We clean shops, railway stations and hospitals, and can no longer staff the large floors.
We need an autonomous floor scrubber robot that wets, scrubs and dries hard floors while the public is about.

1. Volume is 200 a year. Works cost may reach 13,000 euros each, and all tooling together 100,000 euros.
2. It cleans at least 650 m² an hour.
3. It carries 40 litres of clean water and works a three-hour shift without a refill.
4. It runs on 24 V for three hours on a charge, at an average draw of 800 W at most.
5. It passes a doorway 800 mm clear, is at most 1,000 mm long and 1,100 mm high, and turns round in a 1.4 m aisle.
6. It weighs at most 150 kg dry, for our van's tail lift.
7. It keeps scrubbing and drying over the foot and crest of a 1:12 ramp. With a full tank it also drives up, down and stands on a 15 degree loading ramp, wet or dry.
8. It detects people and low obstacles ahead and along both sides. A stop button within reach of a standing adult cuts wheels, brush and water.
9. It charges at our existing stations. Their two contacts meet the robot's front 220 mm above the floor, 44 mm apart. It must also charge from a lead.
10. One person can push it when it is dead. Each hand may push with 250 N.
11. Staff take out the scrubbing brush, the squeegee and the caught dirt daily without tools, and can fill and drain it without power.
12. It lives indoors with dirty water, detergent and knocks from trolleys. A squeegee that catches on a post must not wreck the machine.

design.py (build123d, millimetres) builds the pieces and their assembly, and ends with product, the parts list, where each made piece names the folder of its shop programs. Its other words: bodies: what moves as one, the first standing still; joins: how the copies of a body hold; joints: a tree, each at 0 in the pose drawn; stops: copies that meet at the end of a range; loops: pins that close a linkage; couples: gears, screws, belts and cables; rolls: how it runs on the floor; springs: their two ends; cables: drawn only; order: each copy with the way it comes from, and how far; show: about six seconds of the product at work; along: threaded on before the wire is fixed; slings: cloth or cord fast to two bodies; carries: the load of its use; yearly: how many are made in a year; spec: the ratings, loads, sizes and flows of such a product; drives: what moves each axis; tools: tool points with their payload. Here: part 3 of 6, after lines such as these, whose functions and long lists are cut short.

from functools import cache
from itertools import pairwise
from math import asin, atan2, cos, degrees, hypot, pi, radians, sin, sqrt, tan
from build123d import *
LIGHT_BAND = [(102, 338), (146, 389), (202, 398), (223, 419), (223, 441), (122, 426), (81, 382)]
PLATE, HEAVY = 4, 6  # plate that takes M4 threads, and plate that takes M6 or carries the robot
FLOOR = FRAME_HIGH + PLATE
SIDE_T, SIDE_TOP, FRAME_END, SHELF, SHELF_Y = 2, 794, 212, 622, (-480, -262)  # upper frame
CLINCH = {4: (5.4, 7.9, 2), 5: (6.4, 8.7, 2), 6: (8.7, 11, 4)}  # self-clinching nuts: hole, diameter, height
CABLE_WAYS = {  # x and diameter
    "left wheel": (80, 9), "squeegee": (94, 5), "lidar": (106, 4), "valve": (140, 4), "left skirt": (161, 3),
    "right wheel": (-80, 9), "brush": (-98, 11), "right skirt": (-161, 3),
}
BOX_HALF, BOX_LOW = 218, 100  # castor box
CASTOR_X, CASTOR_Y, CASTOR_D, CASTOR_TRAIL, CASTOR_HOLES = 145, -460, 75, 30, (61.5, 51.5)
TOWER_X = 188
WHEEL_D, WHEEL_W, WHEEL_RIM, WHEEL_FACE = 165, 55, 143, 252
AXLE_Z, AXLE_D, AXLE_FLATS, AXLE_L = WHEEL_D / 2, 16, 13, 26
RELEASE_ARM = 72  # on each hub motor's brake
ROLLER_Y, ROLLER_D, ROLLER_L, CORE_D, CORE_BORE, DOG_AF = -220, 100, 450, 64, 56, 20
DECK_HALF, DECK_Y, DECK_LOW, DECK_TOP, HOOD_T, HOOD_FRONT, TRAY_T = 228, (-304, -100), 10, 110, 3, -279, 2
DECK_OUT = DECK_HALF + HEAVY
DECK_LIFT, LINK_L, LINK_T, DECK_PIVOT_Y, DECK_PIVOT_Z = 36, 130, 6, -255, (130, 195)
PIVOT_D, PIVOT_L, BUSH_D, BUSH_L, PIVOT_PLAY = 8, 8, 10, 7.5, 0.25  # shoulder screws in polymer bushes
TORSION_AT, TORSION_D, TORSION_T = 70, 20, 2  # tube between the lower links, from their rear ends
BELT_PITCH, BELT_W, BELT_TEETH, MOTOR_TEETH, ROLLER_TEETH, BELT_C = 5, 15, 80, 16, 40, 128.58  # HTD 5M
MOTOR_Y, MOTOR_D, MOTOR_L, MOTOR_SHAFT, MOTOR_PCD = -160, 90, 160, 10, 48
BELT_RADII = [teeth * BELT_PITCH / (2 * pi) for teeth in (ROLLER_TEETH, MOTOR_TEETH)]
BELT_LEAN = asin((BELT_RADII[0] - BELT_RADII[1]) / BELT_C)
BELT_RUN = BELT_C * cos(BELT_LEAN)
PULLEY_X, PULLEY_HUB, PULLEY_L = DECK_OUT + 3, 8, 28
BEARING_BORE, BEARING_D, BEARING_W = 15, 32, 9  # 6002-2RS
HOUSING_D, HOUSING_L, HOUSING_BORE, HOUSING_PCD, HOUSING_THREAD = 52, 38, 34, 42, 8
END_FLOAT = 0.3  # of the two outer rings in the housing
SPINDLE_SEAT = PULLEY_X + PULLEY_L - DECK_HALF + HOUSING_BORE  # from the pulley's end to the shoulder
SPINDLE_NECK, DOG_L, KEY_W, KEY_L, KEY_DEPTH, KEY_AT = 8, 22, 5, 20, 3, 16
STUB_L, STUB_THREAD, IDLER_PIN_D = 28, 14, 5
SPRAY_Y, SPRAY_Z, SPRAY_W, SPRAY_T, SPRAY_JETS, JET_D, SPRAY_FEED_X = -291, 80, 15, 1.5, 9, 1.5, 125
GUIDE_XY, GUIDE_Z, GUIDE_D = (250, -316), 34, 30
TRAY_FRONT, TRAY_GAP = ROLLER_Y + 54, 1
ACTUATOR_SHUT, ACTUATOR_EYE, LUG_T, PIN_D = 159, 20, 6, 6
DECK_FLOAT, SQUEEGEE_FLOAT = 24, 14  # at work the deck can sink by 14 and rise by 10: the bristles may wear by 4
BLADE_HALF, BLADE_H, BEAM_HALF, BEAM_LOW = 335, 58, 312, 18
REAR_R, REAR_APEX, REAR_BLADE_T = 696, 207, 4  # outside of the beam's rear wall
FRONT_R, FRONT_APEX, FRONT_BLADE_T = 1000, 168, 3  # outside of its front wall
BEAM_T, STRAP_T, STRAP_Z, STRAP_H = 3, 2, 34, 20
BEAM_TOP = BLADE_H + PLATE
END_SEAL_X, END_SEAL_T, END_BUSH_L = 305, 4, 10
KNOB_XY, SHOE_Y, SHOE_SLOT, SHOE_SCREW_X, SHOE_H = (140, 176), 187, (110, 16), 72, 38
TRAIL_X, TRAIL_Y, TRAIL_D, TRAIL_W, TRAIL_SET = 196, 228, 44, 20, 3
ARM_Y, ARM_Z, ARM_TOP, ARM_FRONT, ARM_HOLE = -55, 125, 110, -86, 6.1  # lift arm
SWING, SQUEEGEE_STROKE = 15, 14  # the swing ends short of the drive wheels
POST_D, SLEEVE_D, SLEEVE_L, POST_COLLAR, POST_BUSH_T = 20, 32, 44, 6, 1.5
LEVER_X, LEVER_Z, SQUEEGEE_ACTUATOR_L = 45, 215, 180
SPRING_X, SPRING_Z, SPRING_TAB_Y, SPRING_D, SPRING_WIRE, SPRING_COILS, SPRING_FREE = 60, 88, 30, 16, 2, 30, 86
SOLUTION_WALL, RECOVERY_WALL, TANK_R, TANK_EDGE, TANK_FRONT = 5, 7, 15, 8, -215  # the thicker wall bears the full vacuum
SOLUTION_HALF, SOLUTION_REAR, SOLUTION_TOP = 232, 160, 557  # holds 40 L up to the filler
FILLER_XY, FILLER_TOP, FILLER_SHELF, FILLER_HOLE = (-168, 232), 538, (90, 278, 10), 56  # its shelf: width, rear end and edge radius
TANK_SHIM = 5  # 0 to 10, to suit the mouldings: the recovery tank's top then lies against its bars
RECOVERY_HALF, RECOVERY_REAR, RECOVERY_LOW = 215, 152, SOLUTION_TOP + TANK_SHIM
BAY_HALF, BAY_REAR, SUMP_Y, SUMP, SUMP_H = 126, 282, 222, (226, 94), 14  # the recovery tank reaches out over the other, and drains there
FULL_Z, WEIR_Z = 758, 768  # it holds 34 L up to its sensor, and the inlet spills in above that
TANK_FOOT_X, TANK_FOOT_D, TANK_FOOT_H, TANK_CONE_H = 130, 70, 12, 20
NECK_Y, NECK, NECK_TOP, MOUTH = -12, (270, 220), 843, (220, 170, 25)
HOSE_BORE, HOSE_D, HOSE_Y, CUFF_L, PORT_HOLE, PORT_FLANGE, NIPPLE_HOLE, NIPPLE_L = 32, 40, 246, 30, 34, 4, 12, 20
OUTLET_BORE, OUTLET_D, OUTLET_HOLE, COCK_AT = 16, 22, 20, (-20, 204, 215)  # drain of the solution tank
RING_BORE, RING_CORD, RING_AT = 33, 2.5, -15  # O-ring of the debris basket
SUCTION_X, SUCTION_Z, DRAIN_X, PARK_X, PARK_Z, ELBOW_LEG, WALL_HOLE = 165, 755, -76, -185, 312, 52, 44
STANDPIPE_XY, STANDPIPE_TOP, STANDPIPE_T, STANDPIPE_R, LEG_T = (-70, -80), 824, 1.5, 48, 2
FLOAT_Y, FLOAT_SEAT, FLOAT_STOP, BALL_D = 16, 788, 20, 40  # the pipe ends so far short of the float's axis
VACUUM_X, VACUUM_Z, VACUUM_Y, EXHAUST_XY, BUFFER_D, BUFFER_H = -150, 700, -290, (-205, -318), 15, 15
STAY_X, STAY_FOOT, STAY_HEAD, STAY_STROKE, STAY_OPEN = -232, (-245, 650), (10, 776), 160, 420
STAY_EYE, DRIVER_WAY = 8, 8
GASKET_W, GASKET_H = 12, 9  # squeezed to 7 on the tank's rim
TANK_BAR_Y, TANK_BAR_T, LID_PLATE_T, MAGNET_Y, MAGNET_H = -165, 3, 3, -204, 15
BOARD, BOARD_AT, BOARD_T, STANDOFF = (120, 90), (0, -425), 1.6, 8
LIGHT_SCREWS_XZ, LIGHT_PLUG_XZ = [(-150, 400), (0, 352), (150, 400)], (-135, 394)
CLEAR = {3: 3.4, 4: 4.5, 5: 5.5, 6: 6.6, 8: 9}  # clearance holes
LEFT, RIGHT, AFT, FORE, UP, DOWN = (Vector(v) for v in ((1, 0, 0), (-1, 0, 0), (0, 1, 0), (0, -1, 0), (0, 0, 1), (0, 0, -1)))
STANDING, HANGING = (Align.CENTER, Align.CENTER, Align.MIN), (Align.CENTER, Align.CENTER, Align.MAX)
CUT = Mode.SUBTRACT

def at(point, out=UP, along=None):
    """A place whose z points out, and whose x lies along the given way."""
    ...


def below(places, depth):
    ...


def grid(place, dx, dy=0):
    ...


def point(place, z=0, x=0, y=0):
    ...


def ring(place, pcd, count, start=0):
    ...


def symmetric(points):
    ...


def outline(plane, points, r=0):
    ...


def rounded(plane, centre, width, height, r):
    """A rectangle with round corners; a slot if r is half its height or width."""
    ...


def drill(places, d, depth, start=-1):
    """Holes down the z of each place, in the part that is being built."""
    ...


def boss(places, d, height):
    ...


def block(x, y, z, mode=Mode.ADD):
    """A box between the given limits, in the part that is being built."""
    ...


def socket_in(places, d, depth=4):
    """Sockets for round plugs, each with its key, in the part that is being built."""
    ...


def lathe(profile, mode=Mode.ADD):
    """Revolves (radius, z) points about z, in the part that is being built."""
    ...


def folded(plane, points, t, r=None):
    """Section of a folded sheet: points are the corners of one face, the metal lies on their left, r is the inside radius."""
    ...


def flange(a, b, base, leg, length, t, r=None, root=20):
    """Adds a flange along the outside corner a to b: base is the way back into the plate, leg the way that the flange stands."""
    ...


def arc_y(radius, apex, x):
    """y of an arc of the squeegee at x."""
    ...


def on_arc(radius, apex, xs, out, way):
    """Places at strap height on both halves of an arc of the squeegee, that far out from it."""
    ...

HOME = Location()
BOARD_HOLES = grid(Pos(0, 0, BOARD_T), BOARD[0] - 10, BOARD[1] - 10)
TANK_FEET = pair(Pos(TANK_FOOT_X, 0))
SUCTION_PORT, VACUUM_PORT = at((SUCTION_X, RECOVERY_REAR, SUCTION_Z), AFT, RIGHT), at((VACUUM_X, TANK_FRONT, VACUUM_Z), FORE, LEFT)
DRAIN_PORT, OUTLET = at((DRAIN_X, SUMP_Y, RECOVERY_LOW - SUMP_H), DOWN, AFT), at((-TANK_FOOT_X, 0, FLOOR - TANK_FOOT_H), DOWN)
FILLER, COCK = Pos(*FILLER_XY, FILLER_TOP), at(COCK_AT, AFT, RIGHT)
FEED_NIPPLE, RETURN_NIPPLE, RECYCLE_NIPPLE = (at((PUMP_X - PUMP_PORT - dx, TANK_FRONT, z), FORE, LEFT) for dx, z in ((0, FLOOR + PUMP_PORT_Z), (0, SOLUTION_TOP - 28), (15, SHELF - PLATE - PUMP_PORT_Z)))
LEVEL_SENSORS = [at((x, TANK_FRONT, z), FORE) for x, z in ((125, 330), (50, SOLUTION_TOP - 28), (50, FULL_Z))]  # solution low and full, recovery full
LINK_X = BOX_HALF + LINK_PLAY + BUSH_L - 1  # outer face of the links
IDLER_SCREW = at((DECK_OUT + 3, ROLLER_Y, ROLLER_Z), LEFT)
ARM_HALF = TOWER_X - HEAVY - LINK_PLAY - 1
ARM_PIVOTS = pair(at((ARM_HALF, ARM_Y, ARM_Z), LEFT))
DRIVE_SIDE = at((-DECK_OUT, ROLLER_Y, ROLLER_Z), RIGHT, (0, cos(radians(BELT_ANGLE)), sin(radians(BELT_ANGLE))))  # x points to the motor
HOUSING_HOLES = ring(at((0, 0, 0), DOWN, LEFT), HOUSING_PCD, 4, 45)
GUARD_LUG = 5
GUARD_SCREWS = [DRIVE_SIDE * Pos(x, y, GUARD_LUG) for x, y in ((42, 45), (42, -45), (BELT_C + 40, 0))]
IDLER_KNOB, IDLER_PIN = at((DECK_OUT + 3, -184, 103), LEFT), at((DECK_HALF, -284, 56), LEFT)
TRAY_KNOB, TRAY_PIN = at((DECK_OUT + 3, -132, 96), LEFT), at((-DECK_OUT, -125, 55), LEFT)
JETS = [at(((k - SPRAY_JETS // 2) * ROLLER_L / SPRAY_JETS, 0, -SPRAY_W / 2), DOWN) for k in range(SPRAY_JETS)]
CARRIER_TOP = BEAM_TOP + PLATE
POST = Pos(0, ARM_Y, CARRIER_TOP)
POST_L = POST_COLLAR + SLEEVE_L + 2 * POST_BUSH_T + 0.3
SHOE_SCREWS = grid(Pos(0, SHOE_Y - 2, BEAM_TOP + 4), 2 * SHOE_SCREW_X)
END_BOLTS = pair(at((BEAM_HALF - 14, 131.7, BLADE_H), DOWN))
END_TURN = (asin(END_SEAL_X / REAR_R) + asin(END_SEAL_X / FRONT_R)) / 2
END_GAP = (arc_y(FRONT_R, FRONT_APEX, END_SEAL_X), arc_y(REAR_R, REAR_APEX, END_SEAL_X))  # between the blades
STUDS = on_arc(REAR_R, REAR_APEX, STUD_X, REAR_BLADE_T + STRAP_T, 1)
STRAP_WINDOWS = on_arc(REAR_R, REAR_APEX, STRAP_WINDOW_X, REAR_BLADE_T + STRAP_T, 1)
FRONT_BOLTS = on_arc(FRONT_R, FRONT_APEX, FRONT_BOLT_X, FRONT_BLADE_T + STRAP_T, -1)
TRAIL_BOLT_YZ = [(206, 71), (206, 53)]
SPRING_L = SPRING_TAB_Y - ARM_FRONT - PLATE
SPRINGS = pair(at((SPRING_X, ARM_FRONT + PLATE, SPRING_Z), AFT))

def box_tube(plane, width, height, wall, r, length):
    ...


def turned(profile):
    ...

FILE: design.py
def make_spray_bar():
    with BuildPart() as part:
        box_tube(Plane.YZ.offset(-DECK_HALF), SPRAY_W, SPRAY_W, SPRAY_T, SPRAY_T + 1, 2 * DECK_HALF)
        drill(JETS, JET_D, 2)
        drill([Pos(SPRAY_FEED_X, 0, SPRAY_W / 2)], 5, 2)
    return part.part


SPRAY_NIPPLE_PROFILE = [(2.5, 0), (5.5, 0), (5.5, 10), (4.2, 10), (4.2, 24), (3.7, 25), (2.5, 25)]


def make_spray_nipple():
    return turned(SPRAY_NIPPLE_PROFILE)


def make_idler_plate():
    rear = TRAY_FRONT - 2 * TRAY_GAP - TRAY_T
    with BuildPart() as part:
        extrude(outline(Plane.YZ.offset(DECK_OUT), [(-278, DECK_LOW), (rear, DECK_LOW), (rear, 114), (ROLLER_Y + 18, 114), (ROLLER_Y - 30, 100), (-294, 62), (-294, 48), (-278, 44)], 4), 3)
        drill([IDLER_KNOB, IDLER_SCREW], CLEAR[6], 3)
        drill([IDLER_PIN], IDLER_PIN_D + 0.4, 0, start=-10)
    return part.part


TRAY_REAR, TRAY_LOW = DECK_Y[1] - HOOD_T - 3, DECK_LOW + HOOD_T + TRAY_GAP
TRAY_SECTION = [(TRAY_FRONT, TRAY_LOW + 20), (TRAY_FRONT + 8, TRAY_LOW), (TRAY_REAR, TRAY_LOW), (TRAY_REAR, 76)]
TRAY_END = TRAY_GAP + TRAY_T - DECK_HALF


def make_debris_tray():
    """A drawer of its own behind the roller, with a wall at each end."""
    with BuildPart() as part:
        extrude(folded(Plane.YZ.offset(DECK_OUT), TRAY_SECTION, TRAY_T), TRAY_END - DECK_OUT)
        drill([hole for pitch in (100, 300) for hole in grid(Pos(0, TRAY_REAR - 36, TRAY_LOW + TRAY_T), pitch)], 5, TRAY_T)  # drain holes
    return part.part


def make_tray_end():
    """Its hole finds the pin in the drive plate."""
    with BuildPart() as part:
        extrude(outline(Plane.YZ.offset(TRAY_END), [*TRAY_SECTION, (TRAY_FRONT + 10, TRAY_SECTION[-1][1])], 2), -TRAY_T)
        drill([TRAY_PIN], IDLER_PIN_D + 3, 0, start=-12)
    return part.part

def make_tray_face():
    """The captive knob holds it in, and is its handle."""
    front, rear = TRAY_FRONT - TRAY_GAP - TRAY_T, DECK_Y[1]
    with BuildPart() as part:
        extrude(outline(Plane.YZ.offset(DECK_OUT), [(front, DECK_LOW), (rear, DECK_LOW), (rear, 92), (rear - 16, 108), (front, 108)], 4), 3)
        drill([TRAY_KNOB], CLEAR[6], 3)
    return part.part


def link(tied):
    """Tapped for the deck's screw, and bushed at the frame."""
    with BuildPart() as part:
        extrude(rounded(Plane.XY, (LINK_L / 2, 0), LINK_L + 24, 24, 12), -LINK_T)
        if tied:
            boss([Pos(TORSION_AT, 0, -LINK_T)], TORSION_D + 14, LINK_T)
            drill([Pos(TORSION_AT, 0)], TORSION_D + 0.3, LINK_T)
        drill([HOME], 6, LINK_T)
        drill([Pos(LINK_L, 0)], BUSH_D, LINK_T)
    return part.part


@cache
def make_link():
    return link(False)


@cache
def make_lower_link():
    return link(True)


TORSION_L = 2 * LINK_X - 2


def make_torsion_tube():
    """Welded in both lower links: the deck stays level, though its motor lies to one side."""
    return make_sleeve(TORSION_D - 2 * TORSION_T, TORSION_D, TORSION_L)


SEAT_R, CUP_R = BEARING_D / 2 + 0.006, BEARING_D / 2 - 0.045  # H7 for the outer rings that stand still; the plastic cup grips the one that turns
HOUSING_PROFILE = [(BEARING_D / 2 + 0.5, 0), (HOUSING_D / 2 - 0.5, 0), (HOUSING_D / 2, 0.5), (HOUSING_D / 2, HOUSING_L - 1), (HOUSING_D / 2 - 1, HOUSING_L), (13.5, HOUSING_L), (13.5, HOUSING_BORE + END_FLOAT), (SEAT_R, HOUSING_BORE + END_FLOAT), (SEAT_R, 0.5)]


def make_bearing_housing():
    with BuildPart() as part:
        lathe(HOUSING_PROFILE)
        tapped(HOUSING_HOLES, 4, 3.3, HOUSING_THREAD)
    return part.part


def tapped(places, d, core, depth):
    """Blind threads: the tapping drill goes three pitches deeper, and leaves its point."""
    drill(places, d, depth)
    drill(places, core, depth + 3 * (d - core))
    with Locations(*below(places, depth + 3 * (d - core))):
        Cone(0, core / 2, core / 2 / tan(radians(59)), align=HANGING, mode=CUT)


SPINDLE_L, SPINDLE_D = SPINDLE_SEAT + SPINDLE_NECK + DOG_L, 40
SHAFT_R, SLIP_R, SLIP_L = BEARING_BORE / 2 + 0.003, BEARING_BORE / 2 - 0.006, SPINDLE_SEAT - HOUSING_BORE - 1  # k5 in the bearings, and g6 up to them
SPINDLE_PROFILE = [(0, 0), (BEARING_BORE / 2 - 1, 0), (SLIP_R, 1), (SLIP_R, SLIP_L), (SHAFT_R, SLIP_L + 1), (SHAFT_R, SPINDLE_SEAT), (9.5, SPINDLE_SEAT), (9.5, SPINDLE_L - DOG_L), (SPINDLE_D / 2, SPINDLE_L - DOG_L), (SPINDLE_D / 2, SPINDLE_L - 2), (SPINDLE_D / 2 - 2, SPINDLE_L), (0, SPINDLE_L)]


def keyway():
    """DIN 6885."""
    return rounded(Plane.YZ.offset(SHAFT_R), (0, KEY_AT), KEY_W, KEY_L, KEY_W / 2)


def make_spindle():
    """Keyed to the pulley at z = 0; the two flats of its head drive the roller."""
    with BuildPart() as part:
        lathe(SPINDLE_PROFILE)
        for side in (1, -1):
            block((side * DOG_AF / 2, side * SPINDLE_D), (-SPINDLE_D, SPINDLE_D), (SPINDLE_L - DOG_L - 1, SPINDLE_L), CUT)
        extrude(keyway(), -KEY_DEPTH, mode=CUT)
    return part.part


STUB_PROFILE = [(3, 0), (9.5, 0), (9.5, STUB_L - BEARING_W), (SHAFT_R, STUB_L - BEARING_W), (SHAFT_R, STUB_L - 0.7), (BEARING_BORE / 2 - 0.5, STUB_L - 0.2), (2.5, STUB_L - 0.2), (2.5, STUB_THREAD), (3, STUB_THREAD)]
CUP_START = DECK_OUT - ROLLER_L / 2
CUP_PROFILE = [(13.5, CUP_START - 3), (CORE_D / 2, CUP_START - 3), (CORE_D / 2, CUP_START), (CORE_BORE / 2 - 0.2, CUP_START), (CORE_BORE / 2 - 0.2, STUB_L + 2), (CORE_BORE / 2 - 2.2, STUB_L + 4), (BEARING_D / 2 + 0.5, STUB_L + 4), (CUP_R, STUB_L + 3.5), (CUP_R, STUB_L - BEARING_W), (13.5, STUB_L - BEARING_W)]


def make_idler_stub():
    return turned(STUB_PROFILE)


def make_idler_cup():
    return turned(CUP_PROFILE)


def two_wheels(radii):
    """What a taut band round the roller's axis and the motor's takes in; x runs from the one to the other."""
    ends, lean = list(zip((0, BELT_C), radii)), asin((radii[0] - radii[1]) / BELT_C)
    with BuildSketch() as sketch:
        for x, r in ends:
            with Locations((x, 0)):
                Circle(r)
        Polygon(*((x + r * sin(lean), side * r * cos(lean)) for side in (-1, 1) for x, r in ends[::-side]), align=None)
    return sketch.sketch


def make_belt_guard():
    depth, radii = PULLEY_X - DECK_OUT + PULLEY_L + 3.5, (39, 33)
    lugs = [DRIVE_SIDE.inverse() * screw for screw in GUARD_SCREWS]
    with BuildPart() as part:
        for lug in lugs:
            extrude(rounded(Plane.XY, (lug.position.X, lug.position.Y), 18, 22, 6), lug.position.Z)
        extrude(two_wheels(radii), depth)
        extrude(two_wheels([r - 2 for r in radii]), depth - 2, mode=CUT)
        drill(lugs, CLEAR[4], GUARD_LUG)
    return part.part


@cache
def make_guide_tab():
    """Welded on each side plate, for the guide roller."""
    (x, y), front = GUIDE_XY, DECK_Y[0]
    with BuildPart() as part:
        extrude(outline(Plane.XY, [(DECK_OUT, front + 22), (DECK_OUT, front), (x - 8, y - 10), (x + 10, y - 10), (x + 10, y + 8), (DECK_OUT + 8, front + 22)], 1), HEAVY)
        drill([Pos(x, y, HEAVY)], 6, HEAVY)
    return part.part


# ---------------------------------------------------------------- squeegee
def arc_band(plane, radius, apex, out, thickness, half):
    """A strip along an arc of the squeegee, from that far outside it, with ends square to the arc."""
    turn = asin(half / radius)
    with BuildSketch(plane) as sketch:
        with BuildLine():
            sides = [[(r * sin(a), apex - radius + r * cos(a)) for a in (-turn, 0, turn)] for r in (radius + out, radius + out + thickness)]
            for points in sides:
                ThreePointArc(*points)
            for k in (0, 2):
                Line(sides[0][k], sides[1][k])
        make_face()
    return sketch.sketch


def rolled_strip(radius, apex, out, thickness, half, low, high):
    extrude(arc_band(Plane.XY.offset(low), radius, apex, out, thickness, half), high - low)


def make_beam_top():
    top = Plane.XY.offset(BEAM_TOP)
    with BuildPart() as part:
        with BuildSketch(top):
            with BuildLine():
                arcs = [[(x, arc_y(radius, apex, x)) for x in (-BEAM_HALF, 0, BEAM_HALF)] for radius, apex in ((REAR_R + REAR_BLADE_T, REAR_APEX + REAR_BLADE_T), (FRONT_R - FRONT_BLADE_T, FRONT_APEX - FRONT_BLADE_T))]
                for points in arcs:
                    ThreePointArc(*points)
                for k in (0, 2):
                    Line(arcs[0][k], arcs[1][k])
            make_face()
        extrude(amount=-PLATE)
        extrude(rounded(top, (0, SHOE_Y), *SHOE_SLOT, SHOE_SLOT[1] / 2), -PLATE, mode=CUT)
        drill([*SHOE_SCREWS, *END_BOLTS], 4, 2 * PLATE)
    return part.part


def make_beam_rear_wall():
    with BuildPart() as part:
        rolled_strip(REAR_R, REAR_APEX, -BEAM_T, BEAM_T, BEAM_HALF - 3, BEAM_LOW, BLADE_H)
    return part.part


def make_beam_front_wall():
    with BuildPart() as part:
        rolled_strip(FRONT_R, FRONT_APEX, 0, PLATE, BEAM_HALF - 3, BEAM_LOW, BLADE_H)
        drill(FRONT_BOLTS, 4, 10)
    return part.part


def make_rear_blade():
    with BuildPart() as part:
        rolled_strip(REAR_R, REAR_APEX, 0, REAR_BLADE_T, BLADE_HALF - 2, 0, BLADE_H)
        drill(STUDS, 7, 8)
    return part.part


def make_front_blade():
    with BuildPart() as part:
        rolled_strip(FRONT_R, FRONT_APEX, -FRONT_BLADE_T, FRONT_BLADE_T, BEAM_HALF, 0, BLADE_H)
        drill(FRONT_BOLTS, 5, 8)
        with Locations(*(Pos(0, 0, -STRAP_Z) * place for place in on_arc(FRONT_R, FRONT_APEX, range(35, BEAM_HALF, 70), 0, -1))):
            Box(6, 20, 12, mode=CUT)  # notches let the water in
    return part.part


@cache
def make_end_seal():
    """Shuts each end of the suction chamber, from the beam's top to the floor; x lies across the gap and y points up."""
    half = (END_GAP[1] - END_GAP[0]) * cos(END_TURN) / 2 + 0.3
    front, rear = PLATE - half, half - BEAM_T
    with BuildPart() as part:
        extrude(outline(Plane.XY, [(-half, 0), (half, 0), (half, BEAM_LOW), (rear, BEAM_LOW), (rear, BLADE_H), (front, BLADE_H), (front, BEAM_LOW), (-half, BEAM_LOW)]), END_SEAL_T / 2, both=True)
    return part.part


def make_rear_strap():
    with BuildPart() as part:
        rolled_strip(REAR_R, REAR_APEX, REAR_BLADE_T, STRAP_T, BEAM_HALF + 6, STRAP_Z - STRAP_H / 2, STRAP_Z + STRAP_H / 2)
        for stud in STUDS:  # slots, to go on over the splayed studs
            extrude(rounded(Plane(stud), (-3, 0), 12, CLEAR[5], CLEAR[5] / 2), 3, both=True, mode=CUT)
        with Locations(*STRAP_WINDOWS):
            Box(10, 10, 8, mode=CUT)
    return part.part


def make_front_strap():
    with BuildPart() as part:
        rolled_strip(FRONT_R, FRONT_APEX, -FRONT_BLADE_T - STRAP_T, STRAP_T, BEAM_HALF - 10, STRAP_Z - STRAP_H / 2, STRAP_Z + STRAP_H / 2)
        drill(FRONT_BOLTS, CLEAR[4], 3)
    return part.part


@cache
def make_trail_lug():
    """Welded on the beam, it hooks over the rear blade."""
    with BuildPart() as part:
        extrude(outline(Plane.YZ, [(152, BEAM_TOP), (190, BEAM_TOP), (196, 56), (196, 45), (215, 45), (215, 80), (172, 80), (152, 68)]), -PLATE)
        fillet(part.edges().filter_by(Axis.X).filter_by(lambda edge: edge.center().Y > 165), 3)
        drill([at((0, y, z), LEFT) for y, z in TRAIL_BOLT_YZ], 4, PLATE)
    return part.part


@cache
def make_trail_arm():
    with BuildPart() as part:
        extrude(outline(Plane.YZ, [(197, 82), (215, 82), (215, 44), (TRAIL_Y + 12, 30), (TRAIL_Y + 12, 12), (212, 12), (197, 40)], 5), PLATE)
        for centre in TRAIL_BOLT_YZ:  # slots set how far the blade lies over
            extrude(rounded(Plane.YZ, centre, CLEAR[4], CLEAR[4] + 2 * TRAIL_SET, CLEAR[4] / 2), PLATE, mode=CUT)
        drill([at((PLATE, TRAIL_Y, TRAIL_D / 2), LEFT)], 6.1, PLATE)
    return part.part


def make_suction_shoe():
    """Stands on the beam, and gathers its slot into the elbow's socket."""
    neck = SHOE_H - 18
    with BuildPart() as part:
        extrude(rounded(Plane.XY, (0, 0), 2 * SHOE_SCREW_X + 22, 36, 8), 4)
        for inset, mode in ((0, Mode.ADD), (3.5, CUT)):
            with BuildSketch(Plane.XY.offset(4)):
                SlotOverall(SHOE_SLOT[0] + 7 - 2 * inset, SHOE_SLOT[1] + 7 - 2 * inset)
            with BuildSketch(Plane.XY.offset(neck)):
                SlotOverall(HOSE_BORE + 9 - 4 * inset, HOSE_BORE + 8 - 4 * inset)
            loft(mode=mode)
            if not inset:
                boss([Pos(0, 0, neck - 3)], HOSE_BORE + 10, SHOE_H - neck + 3)
        extrude(rounded(Plane.XY, (0, 0), *SHOE_SLOT, SHOE_SLOT[1] / 2), 4, mode=CUT)
        drill([Pos(0, 0, SHOE_H)], HOSE_BORE + 0.3, SHOE_H - neck)
        drill([Pos(0, -SHOE_Y, -BEAM_TOP) * screw for screw in SHOE_SCREWS], CLEAR[4], 4)
    return part.part


def make_carrier():
    """Swings on the post and holds the beam by two knobs; the slots are open, so that a knock tears the beam off."""
    x, y = KNOB_XY
    top = Plane.XY.offset(CARRIER_TOP)
    half = [(24, ARM_Y - 19), (SPRING_X + 12, -15), (SPRING_X + 12, SPRING_TAB_Y - 4), (SPRING_X - 17, SPRING_TAB_Y - 4), (SPRING_X - 17, 84), (x + 22, 150), (x + 22, y + 14), (x - 24, y + 14), (x - 44, 158)]
    with BuildPart() as part:
        extrude(outline(top, symmetric(half), 2), -PLATE)
        for side in (1, -1):
            flange(*((side * SPRING_X + dx, SPRING_TAB_Y + PLATE, BEAM_TOP) for dx in (-12, 12)), FORE, UP, ARM_TOP + 2 - BEAM_TOP, PLATE)
            extrude(rounded(top, (side * x, y + 15), 10, 40, 5), -PLATE, mode=CUT)
        drill([spring * Pos(0, 0, SPRING_L + PLATE) for spring in SPRINGS], 5, PLATE)
        drill([POST], CLEAR[8], PLATE)
    return part.part


POST_PROFILE = [(4.25, 0), (SLEEVE_D / 2, 0), (SLEEVE_D / 2, POST_COLLAR), (POST_D / 2 - 0.02, POST_COLLAR), (POST_D / 2 - 0.02, POST_L - 1), (POST_D / 2 - 1.02, POST_L), (4.25, POST_L)]
SLEEVE_R = POST_D / 2 + POST_BUSH_T
SLEEVE_PROFILE = [(SLEEVE_R + 0.5, 0), (SLEEVE_D / 2, 0), (SLEEVE_D / 2, SLEEVE_L), (SLEEVE_R + 0.5, SLEEVE_L), (SLEEVE_R, SLEEVE_L - 0.5), (SLEEVE_R, 0.5)]


def make_pivot_post():
    return turned(POST_PROFILE)


def make_pivot_sleeve():
    return turned(SLEEVE_PROFILE)


def make_lift_arm():
    """Hinged between the wheel towers; its tongue stops the carrier's swing."""
    low, turn = ARM_TOP - PLATE, radians(SWING)
    tongue = (SPRING_X - 12) * cos(turn) - (SPRING_TAB_Y + PLATE - ARM_Y) * sin(turn)
    with BuildPart() as part:
        extrude(outline(Plane.XY.offset(low), symmetric([(ARM_HALF - 10, ARM_FRONT + 9), (ARM_HALF - 10, ARM_Y + 18), (tongue, -15), (tongue, 55)]), 3), PLATE)
        for x, way in ((ARM_HALF, RIGHT), (-ARM_HALF, LEFT)):
            flange((x, ARM_Y - 14, low), (x, ARM_Y + 14, low), way, UP, ARM_Z + 13 - low, PLATE)
        flange((-150, ARM_FRONT, ARM_TOP), (150, ARM_FRONT, ARM_TOP), AFT, DOWN, ARM_TOP - SPRING_Z + 10, PLATE)
        drill(ARM_PIVOTS, ARM_HOLE, PLATE)
        drill([Pos(0, ARM_Y, ARM_TOP)], SLEEVE_D + 0.3, PLATE)
        drill(SPRINGS, 5, PLATE)
    return part.part


def make_lift_lever():
    """The rod's pin lies at the front of its slot."""
    pin, back = (ARM_Y + SQUEEGEE_FLOAT / 2, LEVER_Z), ARM_Y + SQUEEGEE_FLOAT + 9
    with BuildPart() as part:
        extrude(outline(Plane.YZ, [(ARM_Y - 17, ARM_TOP), (ARM_Y + 30, ARM_TOP), (back, LEVER_Z - 18), (back, LEVER_Z), (ARM_Y - 9, LEVER_Z)]), LUG_T / 2, both=True)
        extrude(rounded(Plane.YZ, pin, 18 + SQUEEGEE_FLOAT, 18, 9), LUG_T / 2, both=True)
        extrude(rounded(Plane.YZ, pin, PIN_D + 0.4 + SQUEEGEE_FLOAT, PIN_D + 0.4, PIN_D / 2 + 0.2), LUG_T, both=True, mode=CUT)
    return part.part


# ---------------------------------------------------------------- tanks, rotationally moulded
def cone(d, high, root):
    """Stands on z = 0, blended into that face."""
    tip = (d / 2 - high * tan(radians(15)), high)
    with BuildPart() as part:
        with BuildSketch(Plane.XZ) as section:
            Polygon((0, -3), (d / 2 + root + 1, -3), (d / 2 + root + 1, 0), (d / 2, 0), tip, (0, high), align=None)
            fillet(section.vertices().sort_by_distance((d / 2, 0))[0], root)
            fillet(section.vertices().sort_by_distance(tip)[0], TANK_EDGE)
        revolve(axis=Axis.Z)
    return part.part


def filler_shelf():
    """Stands out from the solution tank's back into the rear cover's bulge."""
    (width, rear, r), front = FILLER_SHELF, SOLUTION_REAR - 30
    with BuildPart() as part:
        extrude(outline(Plane.YZ.offset(FILLER_XY[0]), [(front, FILLER_TOP - 72), (rear, FILLER_TOP - 21), (rear, FILLER_TOP), (front, FILLER_TOP)]), width / 2, both=True)
        fillet(part.edges(), r)
    return part.part


@cache
def solution_form():
    with BuildPart() as part:
        block((-SOLUTION_HALF, SOLUTION_HALF), (TANK_FRONT, SOLUTION_REAR), (FLOOR, SOLUTION_TOP))
        fillet(part.edges(), TANK_R)
        add(filler_shelf())
        fillet(part.faces().filter_by(Plane.XZ).filter_by_position(Axis.Y, SOLUTION_REAR - 1, SOLUTION_REAR + 1)[0].inner_wires().edges(), 2)
        add([foot * at((0, 0, FLOOR), DOWN) * cone(TANK_FOOT_D, TANK_FOOT_H, 1.5) for foot in TANK_FEET])
        add([foot * Pos(0, 0, SOLUTION_TOP) * cone(TANK_FOOT_D, TANK_CONE_H, 3) for foot in TANK_FEET])
    return part.part


@cache
def recovery_form():
    with BuildPart() as part:
        with BuildSketch(Plane.XY.offset(RECOVERY_LOW)) as plan:
            Polygon(*symmetric([(RECOVERY_HALF, TANK_FRONT), (RECOVERY_HALF, RECOVERY_REAR), (BAY_HALF, RECOVERY_REAR), (BAY_HALF, BAY_REAR)]), align=None)
            fillet([v for v in plan.vertices() if abs(v.X) < RECOVERY_HALF - 1 and v.Y < BAY_REAR - 1], 6)
            fillet([v for v in plan.vertices() if abs(v.X) > RECOVERY_HALF - 1 or v.Y > BAY_REAR - 1], TANK_R + 5)
        extrude(amount=SIDE_TOP - RECOVERY_LOW, dir=UP)
        fillet(part.faces().filter_by(Plane.XY).edges(), RECOVERY_WALL + 3)
        extrude(rounded(Plane.XY.offset(SIDE_TOP), (0, NECK_Y), *NECK, 50), NECK_TOP - SIDE_TOP, taper=2)
        fillet(part.faces().sort_by(Axis.Z)[-1].edges(), RECOVERY_WALL + 4)
        fillet(part.faces().filter_by(Plane.XY).filter_by_position(Axis.Z, SIDE_TOP - 1, SIDE_TOP + 1)[0].inner_wires().edges(), 3)
        extrude(rounded(Plane(at((0, SUMP_Y, RECOVERY_LOW), DOWN, LEFT)), (0, 0), *SUMP, 20), SUMP_H, taper=10)
        fillet(part.faces().sort_by(Axis.Z)[0].edges(), RECOVERY_WALL + 2)
        fillet(part.faces().filter_by(Plane.XY).filter_by_position(Axis.Z, RECOVERY_LOW - 1, RECOVERY_LOW + 1)[0].inner_wires().edges(), 2)
        seat = cone(TANK_FOOT_D + 2, TANK_CONE_H + 2, 8)  # nests on the solution tank's cones
        add([foot * Pos(0, 0, RECOVERY_LOW) * seat for foot in TANK_FEET], mode=CUT)
    return part.part


def hollow(form, wall):
    add(form)
    add(form.solid().offset_3d([], -wall), mode=CUT)


def make_solution_tank():
    with BuildPart() as part:
        hollow(solution_form(), SOLUTION_WALL)
        drill([FILLER], FILLER_HOLE, SOLUTION_WALL + 1)
        drill([OUTLET], OUTLET_HOLE, SOLUTION_WALL + 1)
        drill([FEED_NIPPLE, RETURN_NIPPLE, *LEVEL_SENSORS[:2]], NIPPLE_HOLE, SOLUTION_WALL + 1)
    return part.part


def tank_mouth():
    return rounded(Plane.XY.offset(NECK_TOP), (0, NECK_Y), *MOUTH)


def make_recovery_tank():
    with BuildPart() as part:
        hollow(recovery_form(), RECOVERY_WALL)
        extrude(tank_mouth(), -RECOVERY_WALL - 1, mode=CUT)
        drill([SUCTION_PORT, DRAIN_PORT, VACUUM_PORT], PORT_HOLE, RECOVERY_WALL + 1)
        drill([RECYCLE_NIPPLE, LEVEL_SENSORS[2]], NIPPLE_HOLE, RECOVERY_WALL + 1)
    return part.part


SPIGOT_L, SPIGOT_D, PORT_BORE, NIPPLE_IN = 25, PORT_HOLE - 0.2, 26, 22


def port_profile(bore, hole, inside, barb, length):
    """A fitting that is spin welded into a tank's wall, under its flange."""
    r, tip = hole / 2 - 0.1, PORT_FLANGE + length
    return [(bore / 2, -inside), (r - 1, -inside), (r, 1 - inside), (r, 0), (hole / 2 + 7, 0), (hole / 2 + 7, PORT_FLANGE), (barb / 2, PORT_FLANGE), (barb / 2, tip - 2), (barb / 2 - 1, tip), (bore / 2, tip)]


PORT_PROFILE = port_profile(PORT_BORE, PORT_HOLE, SPIGOT_L, HOSE_BORE, CUFF_L)
DRAIN_PROFILE = port_profile(PORT_BORE, PORT_HOLE, RECOVERY_WALL, HOSE_BORE, CUFF_L)  # both drains end flush with the bottom of their sumps
OUTLET_PROFILE = port_profile(OUTLET_BORE - 4, OUTLET_HOLE, SOLUTION_WALL, OUTLET_BORE + 0.6, NIPPLE_L)
NIPPLE_PROFILE = [(2.5, -NIPPLE_IN), (NIPPLE_HOLE / 2 - 0.6, -NIPPLE_IN), (NIPPLE_HOLE / 2 - 0.1, 0.5 - NIPPLE_IN), (NIPPLE_HOLE / 2 - 0.1, 0), (11, 0), (11, 3), (4.2, 3), (4.2, NIPPLE_L - 1), (3.7, NIPPLE_L), (2.5, NIPPLE_L)]


@cache
def make_hose_port():
    return turned(PORT_PROFILE)


def make_drain_port():
    return turned(DRAIN_PROFILE)


def make_outlet_port():
    return turned(OUTLET_PROFILE)


@cache
def make_tube_nipple():
    return turned(NIPPLE_PROFILE)


def make_tank_shim():
    """Lies on the solution tank, round its two cones."""
    front, rear = TANK_FRONT + TANK_R, RECOVERY_REAR - TANK_R
    with BuildPart() as part:
        extrude(rounded(Plane.XY, (0, (front + rear) / 2), 2 * (RECOVERY_HALF - TANK_R), rear - front, 10), TANK_SHIM)
        extrude(rounded(Plane.XY, (0, (front + rear) / 2), TANK_FOOT_X, rear - front - 80, 10), TANK_SHIM, mode=CUT)
        drill(below(TANK_FEET, -TANK_SHIM), TANK_FOOT_D + 6, TANK_SHIM)
    return part.part


def make_debris_basket():
    """Pushed on the suction port inside the tank; the water rises in its first chamber, and spills over a weir. z is the port's axis and y points up."""
    rear, weir, front, half, low, high, sill = -12, -46, -112, 38, -80, 26, -SPIGOT_D / 2 - 5
    with BuildPart() as part:
        extrude(rounded(Plane.XZ.offset(-high), (0, (rear + front) / 2), 2 * half, rear - front, 8), high - low)
        extrude(rounded(Plane.XZ.offset(-high), (0, (rear + front) / 2), 2 * half - 4, rear - front - 4, 6), high - low - 2, mode=CUT)
        block((2 - half, half - 2), (sill - 3, WEIR_Z - SUCTION_Z), (weir, weir - 3))
        extrude(rounded(Plane.XZ.offset(-sill), (0, (rear + weir) / 2), 2 * half - 2, rear - weir - 2, 1 + 6), 3)
        block((2 - half, half - 2), (sill - 3, sill), (weir, weir + 10))
        boss([Pos(0, 0, -SPIGOT_L)], SPIGOT_D + 10, SPIGOT_L - RECOVERY_WALL - 2)
        drill([HOME], SPIGOT_D + 0.6, SPIGOT_L)
        drill([Pos(0, 0, RING_AT)], SPIGOT_D + 1.6 * RING_CORD, 1.8, start=-1.8)  # squeezes the O-ring by 20%
        for k in range(8):
            block((-half, half), (low + 8, sill - 8), (rear - 14 - 10 * k, rear - 17 - 10 * k), CUT)
    return part.part


STANDPIPE = [point(VACUUM_PORT, -SPIGOT_L), Vector(VACUUM_X, STANDPIPE_XY[1], VACUUM_Z), Vector(*STANDPIPE_XY, STANDPIPE_TOP), Vector(STANDPIPE_XY[0], FLOAT_Y - FLOAT_STOP, STANDPIPE_TOP)]
STANDPIPE_LEG = at((STANDPIPE_XY[0], STANDPIPE_XY[1] + STANDPIPE_R + 3, STANDPIPE_TOP), FORE, LEFT)


def make_standpipe():
    """Rises from the vacuum port into the tank's neck, so that the motor draws its air above the water."""
    return hose(STANDPIPE, HOSE_BORE - 2 * STANDPIPE_T, HOSE_BORE, STANDPIPE_R)


def make_standpipe_leg():
    """Welded round the standpipe, it stands on the tank's floor."""
    high = STANDPIPE_TOP - RECOVERY_LOW - RECOVERY_WALL - 0.5
    with BuildPart() as part:
        extrude(rounded(Plane.XY, (0, -high / 2), 20, high, 6), LEG_T)
        boss([HOME], HOSE_BORE + 12, LEG_T)
        drill([Pos(0, 0, LEG_T)], HOSE_BORE + 0.3, LEG_T)
    return part.part


# ---------------------------------------------------------------- circuit boards
def make_switching_board():
    with BuildPart() as part:
        extrude(rounded(Plane.XY, (0, 0), *BOARD, 3), BOARD_T)
        drill(BOARD_HOLES, 3.2, BOARD_T)
    return part.part


def make_light_board():
    with BuildPart() as part:
        extrude(outline(Plane.XY, symmetric(LIGHT_BAND), 3), BOARD_T)
        drill([Pos(x, y, BOARD_T) for x, y in LIGHT_SCREWS_XZ], 3.2, BOARD_T)
    return part.part


# ---------------------------------------------------------------- bought: fasteners
HEADS = {3: (5.5, 3), 4: (7.6, 2.2), 5: (9.5, 2.75), 6: (10.5, 3.3), 8: (13, 8), 3.5: (6.6, 2.9)}  # diameter and height


def hexagon(af, low, high, mode=Mode.ADD):
    with BuildSketch(Plane.XY.offset(low)) as sketch:
        RegularPolygon(af / 2, 6, major_radius=False)
    extrude(sketch.sketch, high - low, mode=mode)


def shank(d, length):
    return [(0, -length), (0.38 * d, -length), (d / 2, 0.12 * d - length), (d / 2, 0)]


@cache
def make_button_screw(d, length):
    head, high = HEADS[d]
    with BuildPart() as part:
        with BuildSketch(Plane.XZ):
            with BuildLine():
                Polyline((0.2 * head, high), (0, high), *shank(d, length), (head / 2, 0), (head / 2, 0.15 * high))
                RadiusArc((head / 2, 0.15 * high), (0.2 * head, high), -0.55 * head)
            make_face()
        revolve(axis=Axis.Z)
        hexagon(0.6 * d, 0.4 * high, high, CUT)
    return part.part


@cache
def make_cap_screw(d, length):
    head, high = HEADS[d]
    with BuildPart() as part:
        lathe([*shank(d, length), (head / 2, 0), (head / 2, 0.9 * high), (0.45 * head, high), (0, high)])
        hexagon(0.75 * d, 0.45 * high, high, CUT)
    return part.part


def make_tapping_screw():
    head, high = HEADS[3.5]
    with BuildPart() as part:
        lathe([(0, -13), (0.35, -13), (1.75, -10.2), (1.75, 0), (head / 2, 0), (head / 2, 1.7), (2.25, high), (0, high)])
        for size in ((3.4, 0.8), (0.8, 3.4)):
            extrude(rounded(Plane.XY.offset(high), (0, 0), *size, 0.4), -1.5, mode=CUT)
    return part.part


@cache
def make_hexagon_bolt():
    with BuildPart() as part:
        lathe([*shank(8, 16), (0, 0)])
        hexagon(13, 0, 5.3)
    return part.part


def make_set_screw(d, length):
    with BuildPart() as part:
        lathe([*shank(d, length), (0, 0)])
        hexagon(d / 2, -0.39 * length, 0, CUT)
    return part.part


@cache
def make_shoulder_screw(d, length, thread, reach, head=None):
    """The shoulder stands on z = 0, and the thread points down; head is the height of a low one."""
    top = length + (head or 0.7 * d)
    with BuildPart() as part:
        lathe([*shank(thread, reach), (d / 2 - 0.02, 0), (d / 2 - 0.02, length), (0.8 * d, length), (0.8 * d, top - 0.1 * d), (0.75 * d, top), (0, top)])
        hexagon(d / 2, top - 0.4 * d, top, CUT)
    return part.part


@cache
def make_standoff(length):
    """M3, with its stud pointing down."""
    with BuildPart() as part:
        hexagon(5.5, 0, length)
        lathe([*shank(3, 5), (0, 0)])
        drill([Pos(0, 0, length)], 3, min(length - 2, 8))
    return part.part


@cache
def make_nut(d, af, high, collar=0):
    with BuildPart() as part:
        hexagon(af, 0, high)
        if collar:
            lathe([(0, high), (0.47 * af, high), (0.4 * af, high + collar), (0, high + collar)])
        Hole(d / 2)
    return part.part


@cache
def make_clinch_nut(d):
    hole, body, high = CLINCH[d]
    return turned([(d / 2, -0.9), (hole / 2, -0.9), (hole / 2, 0), (body / 2, 0), (body / 2, high), (d / 2, high)])


@cache
def make_grommet(hole, bore, panel):
    r = hole / 2
    return turned([(bore / 2, 2), (r + 1, 2), (r + 2, 1), (r + 2, 0), (r, 0), (r, -panel), (r + 0.7, -panel), (r - 0.5, -panel - 3), (bore / 2, -panel - 3)])


@cache
def make_wing_nut():
    with BuildPart() as part:
        lathe([(0, 0), (5, 0), (4, 6.5), (0, 6.5)])
        for side in (1, -1):
            extrude(outline(Plane.XZ, [(side * x, z) for x, z in ((3.5, 1), (12.5, 7), (12.5, 11.5), (8.5, 13), (3.5, 6))]), 1, both=True)
        Hole(2.5)
    return part.part


@cache
def make_sleeve(bore, d, length):
    return turned([(bore / 2, 0), (d / 2, 0), (d / 2, length), (bore / 2, length)])


def make_pin(d, low, high):
    return turned([(0, low), (0.4 * d, low), (d / 2, low + 0.1 * d), (d / 2, high - 0.1 * d), (0.4 * d, high), (0, high)])


@cache
def make_bush(bore, length, flange_d, t=1):
    """Its flange lies on z = 0, and its body points down; t is the thickness of both. As sold it is 0.04 over its seat."""
    r, seat = bore / 2, bore / 2 + t + 0.02
    return turned([(r + 0.03, t - length), (seat - 0.4, t - length), (seat, t + 0.8 - length), (seat, 0), (flange_d / 2, 0), (flange_d / 2, t), (r + 0.33, t), (r + 0.03, t - 0.3)])


@cache
def make_weld_stud(d, flange_d):
    """ISO 13918 PT, 16 long."""
    return turned([(0, 0), (flange_d / 2, 0), (flange_d / 2, 1), (d / 2, 1), (d / 2, 16 - 0.12 * d), (0.38 * d, 16), (0, 16)])

@cache
def make_star_knob(d, thread, stud=0):
    """DIN 6336; without a stud it has a threaded bush."""
    with BuildPart() as part:
        with BuildSketch(Plane.XY.offset(0.325 * d)) as star:
            Circle(d / 2)
            with PolarLocations(0.56 * d, 7):
                Circle(0.15 * d, mode=CUT)
            fillet(star.vertices(), 0.06 * d)
        extrude(amount=0.325 * d)
        lathe([*(shank(thread, stud) if stud else [(0, 14), (thread / 2, 14), (thread / 2, 0)]), (0.175 * d, 0), (0.2 * d, 15), (0, 15)])
        if not stud:
            drill([at((0, 0, 0), DOWN)], thread, 14)
    return part.part


@cache
def make_buffer_plate():
    return turned([*shank(4, 10), (BUFFER_D / 2 - 0.3, 0), (BUFFER_D / 2 - 0.3, 1.5), (0, 1.5)])


@cache
def make_buffer_rubber():
    return turned([(0, 1.5), (BUFFER_D / 2, 1.5), (BUFFER_D / 2, BUFFER_H - 1.5), (0, BUFFER_H - 1.5)])


@cache
def make_hose_clamp(d, width):
    """Drawn tight on a hose of diameter d; the housing stands toward x, without its worm"""
    housing = at((d / 2 + 0.4 * width, -0.2 * d, width / 2), AFT)
    with BuildPart() as part:
        add(make_sleeve(d - 0.4, d + 0.8, width))
        boss([housing], 0.8 * width, 0.4 * d)
        drill([housing], 0.8 * width - 1.2, 0, start=0.6 - 0.4 * d)
    return part.part


@cache
def make_port_ring():
    with BuildPart() as part:
        Torus((SPIGOT_D + 0.8 * RING_CORD) / 2, RING_CORD / 2)
    return part.part


def make_lid_gasket():
    """A hollow D section, joined to a ring; it hangs under z = 0."""
    middle = rounded(Plane.XY, (0, 0), MOUTH[0] + GASKET_W, MOUTH[1] + GASKET_W, MOUTH[2] + GASKET_W / 2).wire()
    with BuildPart() as part:
        with BuildSketch(Plane(middle @ 0, x_dir=UP.cross(middle % 0), z_dir=middle % 0)) as section:
            with Locations((0, -GASKET_H / 2)):
                Rectangle(GASKET_W, GASKET_H)
            fillet(section.vertices().group_by(Axis.Y)[0], GASKET_W / 2 - 1)
            with Locations((0, -GASKET_H / 2)):
                Ellipse(GASKET_W / 2 - 1.5, GASKET_H / 2 - 1.2, mode=CUT)
        sweep(path=middle)
    return part.part


def make_lid_magnet():
    with BuildPart() as part:
        lathe([(0, 0), (4, 0), (4, MAGNET_H - 7), (10, MAGNET_H - 7), (10, MAGNET_H), (0, MAGNET_H)])
        drill([at((0, 0, 0), DOWN)], 4, 9)
    return part.part


def make_key():
    with BuildPart() as part:
        extrude(Pos(-KEY_DEPTH, 0) * keyway(), KEY_W)
    return part.part


@cache
def make_centring_spring():
    """Pulls, hooked in the holes of arm and carrier; this is the room that it takes"""
    return make_sleeve(SPRING_D - 2 * SPRING_WIRE, SPRING_D, SPRING_L)


# ---------------------------------------------------------------- bought: wheels and drives
HUB_IN, HUB_OUT = WHEEL_FACE - TOWER_X - WHEEL_W, WHEEL_FACE - TOWER_X  # the hub motor's faces, from the tower
HUB_SCREWS = ring(Pos(0, 0, HUB_OUT - 1), WHEEL_RIM - 17, 8, 22.5)


@cache
def make_hub_stator():
    with BuildPart() as part:
        lathe([*shank(AXLE_D, AXLE_L), (13, 0), (13, HUB_IN + 7), (62, HUB_IN + 7), (62, HUB_OUT - 11), (0, HUB_OUT - 11)])
        for side in (1, -1):
            block((side * AXLE_FLATS / 2, side * AXLE_D), (-AXLE_D, AXLE_D), (-AXLE_L, 0), CUT)
        drill([at((0, 0, -AXLE_L), DOWN)], CABLE_WAYS["left wheel"][1], 10)
        # the brake's release arm; it works either way, and its linkage is left out
        extrude(rounded(Plane.XY.offset(1.5), (0, RELEASE_ARM / 2), 16, RELEASE_ARM + 16, 8), 4)
    return part.part


@cache
def make_hub_rotor():
    rim = WHEEL_RIM / 2
    with BuildPart() as part:
        lathe([(13.1, HUB_IN - 3), (30, HUB_IN - 3), (33, HUB_IN), (rim, HUB_IN), (rim, HUB_OUT - 4), (0, HUB_OUT - 4), (0, HUB_OUT - 10.5), (62.5, HUB_OUT - 10.5), (62.5, HUB_IN + 6.5), (13.1, HUB_IN + 6.5)])
        drill(ring(at((0, 0, HUB_IN), DOWN), WHEEL_RIM - 14, 8, 22.5), 6, 2)
    return part.part


@cache
def make_hub_cover():
    rim = WHEEL_RIM / 2
    with BuildPart() as part:
        lathe([(0, HUB_OUT - 4), (rim, HUB_OUT - 4), (rim, HUB_OUT - 1), (rim - 15, HUB_OUT - 1), (rim - 19, HUB_OUT + 2), (24, HUB_OUT + 4), (17, HUB_OUT + 4), (15, HUB_OUT + 7), (0, HUB_OUT + 7)])
        boss(HUB_SCREWS, 6.5, 1.5)
        drill(HUB_SCREWS, 3, -0.3, start=-2)
    return part.part


@cache
def make_tyre():
    with BuildPart() as part:
        lathe([(WHEEL_RIM / 2, HUB_IN), (WHEEL_D / 2, HUB_IN), (WHEEL_D / 2, HUB_OUT), (WHEEL_RIM / 2, HUB_OUT)])
        fillet(part.edges().filter_by(GeomType.CIRCLE).group_by(SortBy.RADIUS)[-1], 7)
    return part.part


CASTOR_AXLE = at((-CASTOR_TRAIL, 0, CASTOR_D / 2 - BOX_LOW), AFT)


@cache
def make_castor_plate():
    with BuildPart() as part:
        extrude(rounded(Plane.XY, (0, 0), 77, 67, 6), -2.5)
        lathe([(0, -2.5), (23, -2.5), (18, -6.5), (5, -6.5), (5, -14.2), (7.4, -14.2), (5, -16.6), (0, -16.6)])
        drill(grid(HOME, *CASTOR_HOLES), 8.2, 2.5)
    return part.part


@cache
def make_castor_fork():
    x, z = CASTOR_AXLE.position.X, CASTOR_AXLE.position.Z
    with BuildPart() as part:
        extrude(folded(Plane.YZ, symmetric([(18.5, z - 12), (18.5, -11.5)]), 2.5), 50, both=True)
        extrude(outline(Plane.XZ, [(25, -10), (25, -21), (x + 4, z - 11), (x - 12, z - 11), (x - 11, z + 6), (-25, -10)], 3), 20, both=True, mode=Mode.INTERSECT)
        lathe([(0, -11.5), (25, -11.5), (23, -7), (0, -7)])
        drill([HOME], 10.2, 15)
        boss(below([CASTOR_AXLE], 24), 8, 48)
        boss([CASTOR_AXLE * Pos(0, 0, start) for start in (-23.5, 18.5)], 13, 5)
    return part.part


@cache
def make_plain_wheel(d, width, bore):
    """Stands on z = 0."""
    with BuildPart() as part:
        Cylinder(d / 2, width, align=STANDING)
        fillet(part.edges().filter_by(GeomType.CIRCLE), 0.16 * width)
        Hole(bore / 2 + 0.1)
    return part.part


@cache
def make_castor_wheel():
    with BuildPart() as part:
        add(Pos(0, 0, -12.5) * make_plain_wheel(CASTOR_D, 25, 8))
        drill([Pos(0, 0, 12.5), at((0, 0, -12.5), DOWN)], 50, 7)
        Cylinder(9, 31.6)
        Hole(4.1)
    return part.part


ACTUATOR_SOCKET = at((-16, 15, 26), RIGHT)


@cache
def make_actuator_housing():
    """The rear pin lies along x; the rod points to +z, and the motor lies at +y."""
    with BuildPart() as part:
        extrude(rounded(Plane.XY.offset(12), (0, 15), 32, 62, 16), 28)
        lathe([(0, 40), (14, 40), (14, ACTUATOR_SHUT - 40), (15, ACTUATOR_SHUT - 40), (15, ACTUATOR_SHUT - 30), (0, ACTUATOR_SHUT - 30)])
        boss([Pos(0, 30, 40)], 30, 58)
        extrude(rounded(Plane.YZ, (0, 5), 18, 28, 9), ACTUATOR_EYE / 2, both=True)
        clevis(-12, 11)
        drill([Pos(0, 0, ACTUATOR_SHUT)], ACTUATOR_EYE + 0.2, ACTUATOR_SHUT - 30)
        socket_in([ACTUATOR_SOCKET], 10)
    return part.part


def clevis(low, high):
    block((-LUG_T / 2 - 0.4, LUG_T / 2 + 0.4), (-12, 12), (low, high), CUT)
    drill([at((ACTUATOR_EYE / 2, 0, 0), LEFT)], PIN_D, ACTUATOR_EYE + 1)


@cache
def make_actuator_rod():
    with BuildPart() as part:
        lathe([(0, 32 - ACTUATOR_SHUT), (ACTUATOR_EYE / 2, 32 - ACTUATOR_SHUT), (ACTUATOR_EYE / 2, -16), (0, -16)])
        extrude(rounded(Plane.YZ, (0, -10), 18, 38, 9), ACTUATOR_EYE / 2, both=True)
        clevis(-DECK_FLOAT - 10, 12)
    return part.part


def strut_eye(way):
    extrude(rounded(Plane.YZ, (0, 7 * way), 16, 30, 8), STAY_EYE / 2, both=True)
    drill([at((STAY_EYE / 2, 0, 0), LEFT)], PIVOT_D + 0.1, STAY_EYE)


def make_stay_rod():
    with BuildPart() as part:
        lathe([(0, 14), (4, 14), (4, STAY_OPEN - STAY_STROKE - 28), (0, STAY_OPEN - STAY_STROKE - 28)])
        strut_eye(1)
    return part.part


def make_stay_tube():
    with BuildPart() as part:
        lathe([(0, -20), (6, -20), (9, -23), (9, -STAY_STROKE - 61), (8, -STAY_STROKE - 62), (4.1, -STAY_STROKE - 62), (4.1, -26), (0, -26)])
        strut_eye(-1)
    return part.part


def make_brush_stator():
    r = MOTOR_D / 2
    with BuildPart() as part:
        lathe([(MOTOR_SHAFT / 2 + 0.05, 0), (r - 1, 0), (r, -1), (r, -16), (r - 1, -16), (r - 1, 24 - MOTOR_L), (r, 24 - MOTOR_L), (r, 4 - MOTOR_L), (r - 4, -MOTOR_L), (0, -MOTOR_L), (0, 30 - MOTOR_L), (25.5, 30 - MOTOR_L), (25.5, -20), (MOTOR_SHAFT / 2 + 0.05, -20)])
        drill(ring(HOME, MOTOR_PCD, 4, 45), 5, 10)
        socket_in([at((0, 0, -MOTOR_L), DOWN)], 20, 8)
    return part.part


def make_brush_rotor():
    tip = HEAVY + PULLEY_X - DECK_OUT + PULLEY_L
    with BuildPart() as part:
        lathe([(0, 30.5 - MOTOR_L), (25, 30.5 - MOTOR_L), (25, -20.2), (MOTOR_SHAFT / 2, -20.2), (MOTOR_SHAFT / 2, tip - 0.5), (MOTOR_SHAFT / 2 - 0.5, tip), (0, tip)])
        block((MOTOR_SHAFT / 2 - 1, MOTOR_SHAFT), (-5, 5), (HEAVY, tip), CUT)
    return part.part


BELT_LAND, BELT_BACK = 0.57, 1.17  # from the pitch line
BELT_TOOTH = [(-1.45, 0), (-0.8, 1.85), (0.8, 1.85), (1.45, 0)]


def make_pulley(teeth, bore, hub_d, screw, flanged):
    """Its hub ends on z = 0; one groove, the keyway and the set screw lie toward x."""
    r = teeth * BELT_PITCH / (2 * pi) - BELT_LAND - 0.03
    with BuildPart() as part:
        with BuildSketch(Plane.XY.offset(PULLEY_HUB)):
            Circle(r)
            with PolarLocations(r, teeth):
                Polygon((0.3, 1.7), (0.3, -1.7), (-2.15, -1.1), (-2.15, 1.1), align=None, mode=CUT)
        extrude(amount=PULLEY_L - PULLEY_HUB)
        if flanged:
            boss([Pos(0, 0, PULLEY_HUB), Pos(0, 0, PULLEY_L - 1.5)], 2 * r + 7, 1.5)
        boss([HOME], hub_d, PULLEY_HUB)
        Hole(bore / 2)
        if bore == BEARING_BORE:
            block((0, bore / 2 + 2.3), (-KEY_W / 2, KEY_W / 2), (0, PULLEY_L), CUT)
        drill([at((hub_d / 2, 0, PULLEY_HUB / 2), LEFT)], screw, hub_d / 2)
    return part.part


def on_belt(s, out):
    """The point s along the belt from where it leaves the large pulley, that far outside the pitch line."""
    (large, small), a = BELT_RADII, BELT_LEAN
    wrap = small * (pi - 2 * a)
    if s < 0 or s > 2 * BELT_RUN + wrap:
        turn = pi / 2 - a - (s if s < 0 else s - BELT_TEETH * BELT_PITCH) / large
        return (large + out) * cos(turn), (large + out) * sin(turn)
    if BELT_RUN < s < BELT_RUN + wrap:
        turn = pi / 2 - a - (s - BELT_RUN) / small
        return BELT_C + (small + out) * cos(turn), (small + out) * sin(turn)
    side, along = (1, s) if s <= BELT_RUN else (-1, 2 * BELT_RUN + wrap - s)
    return (large + out) * sin(a) + along * cos(a), side * ((large + out) * cos(a) - along * sin(a))


def make_belt():
    teeth = [on_belt(k * BELT_PITCH + s, -BELT_LAND - depth) for k in range(BELT_TEETH) for s, depth in BELT_TOOTH]
    with BuildPart() as part:
        extrude(two_wheels([r + BELT_BACK for r in BELT_RADII]), BELT_W)
        extrude(outline(Plane.XY, teeth[::-1]), BELT_W, dir=UP, mode=CUT)
    return part.part
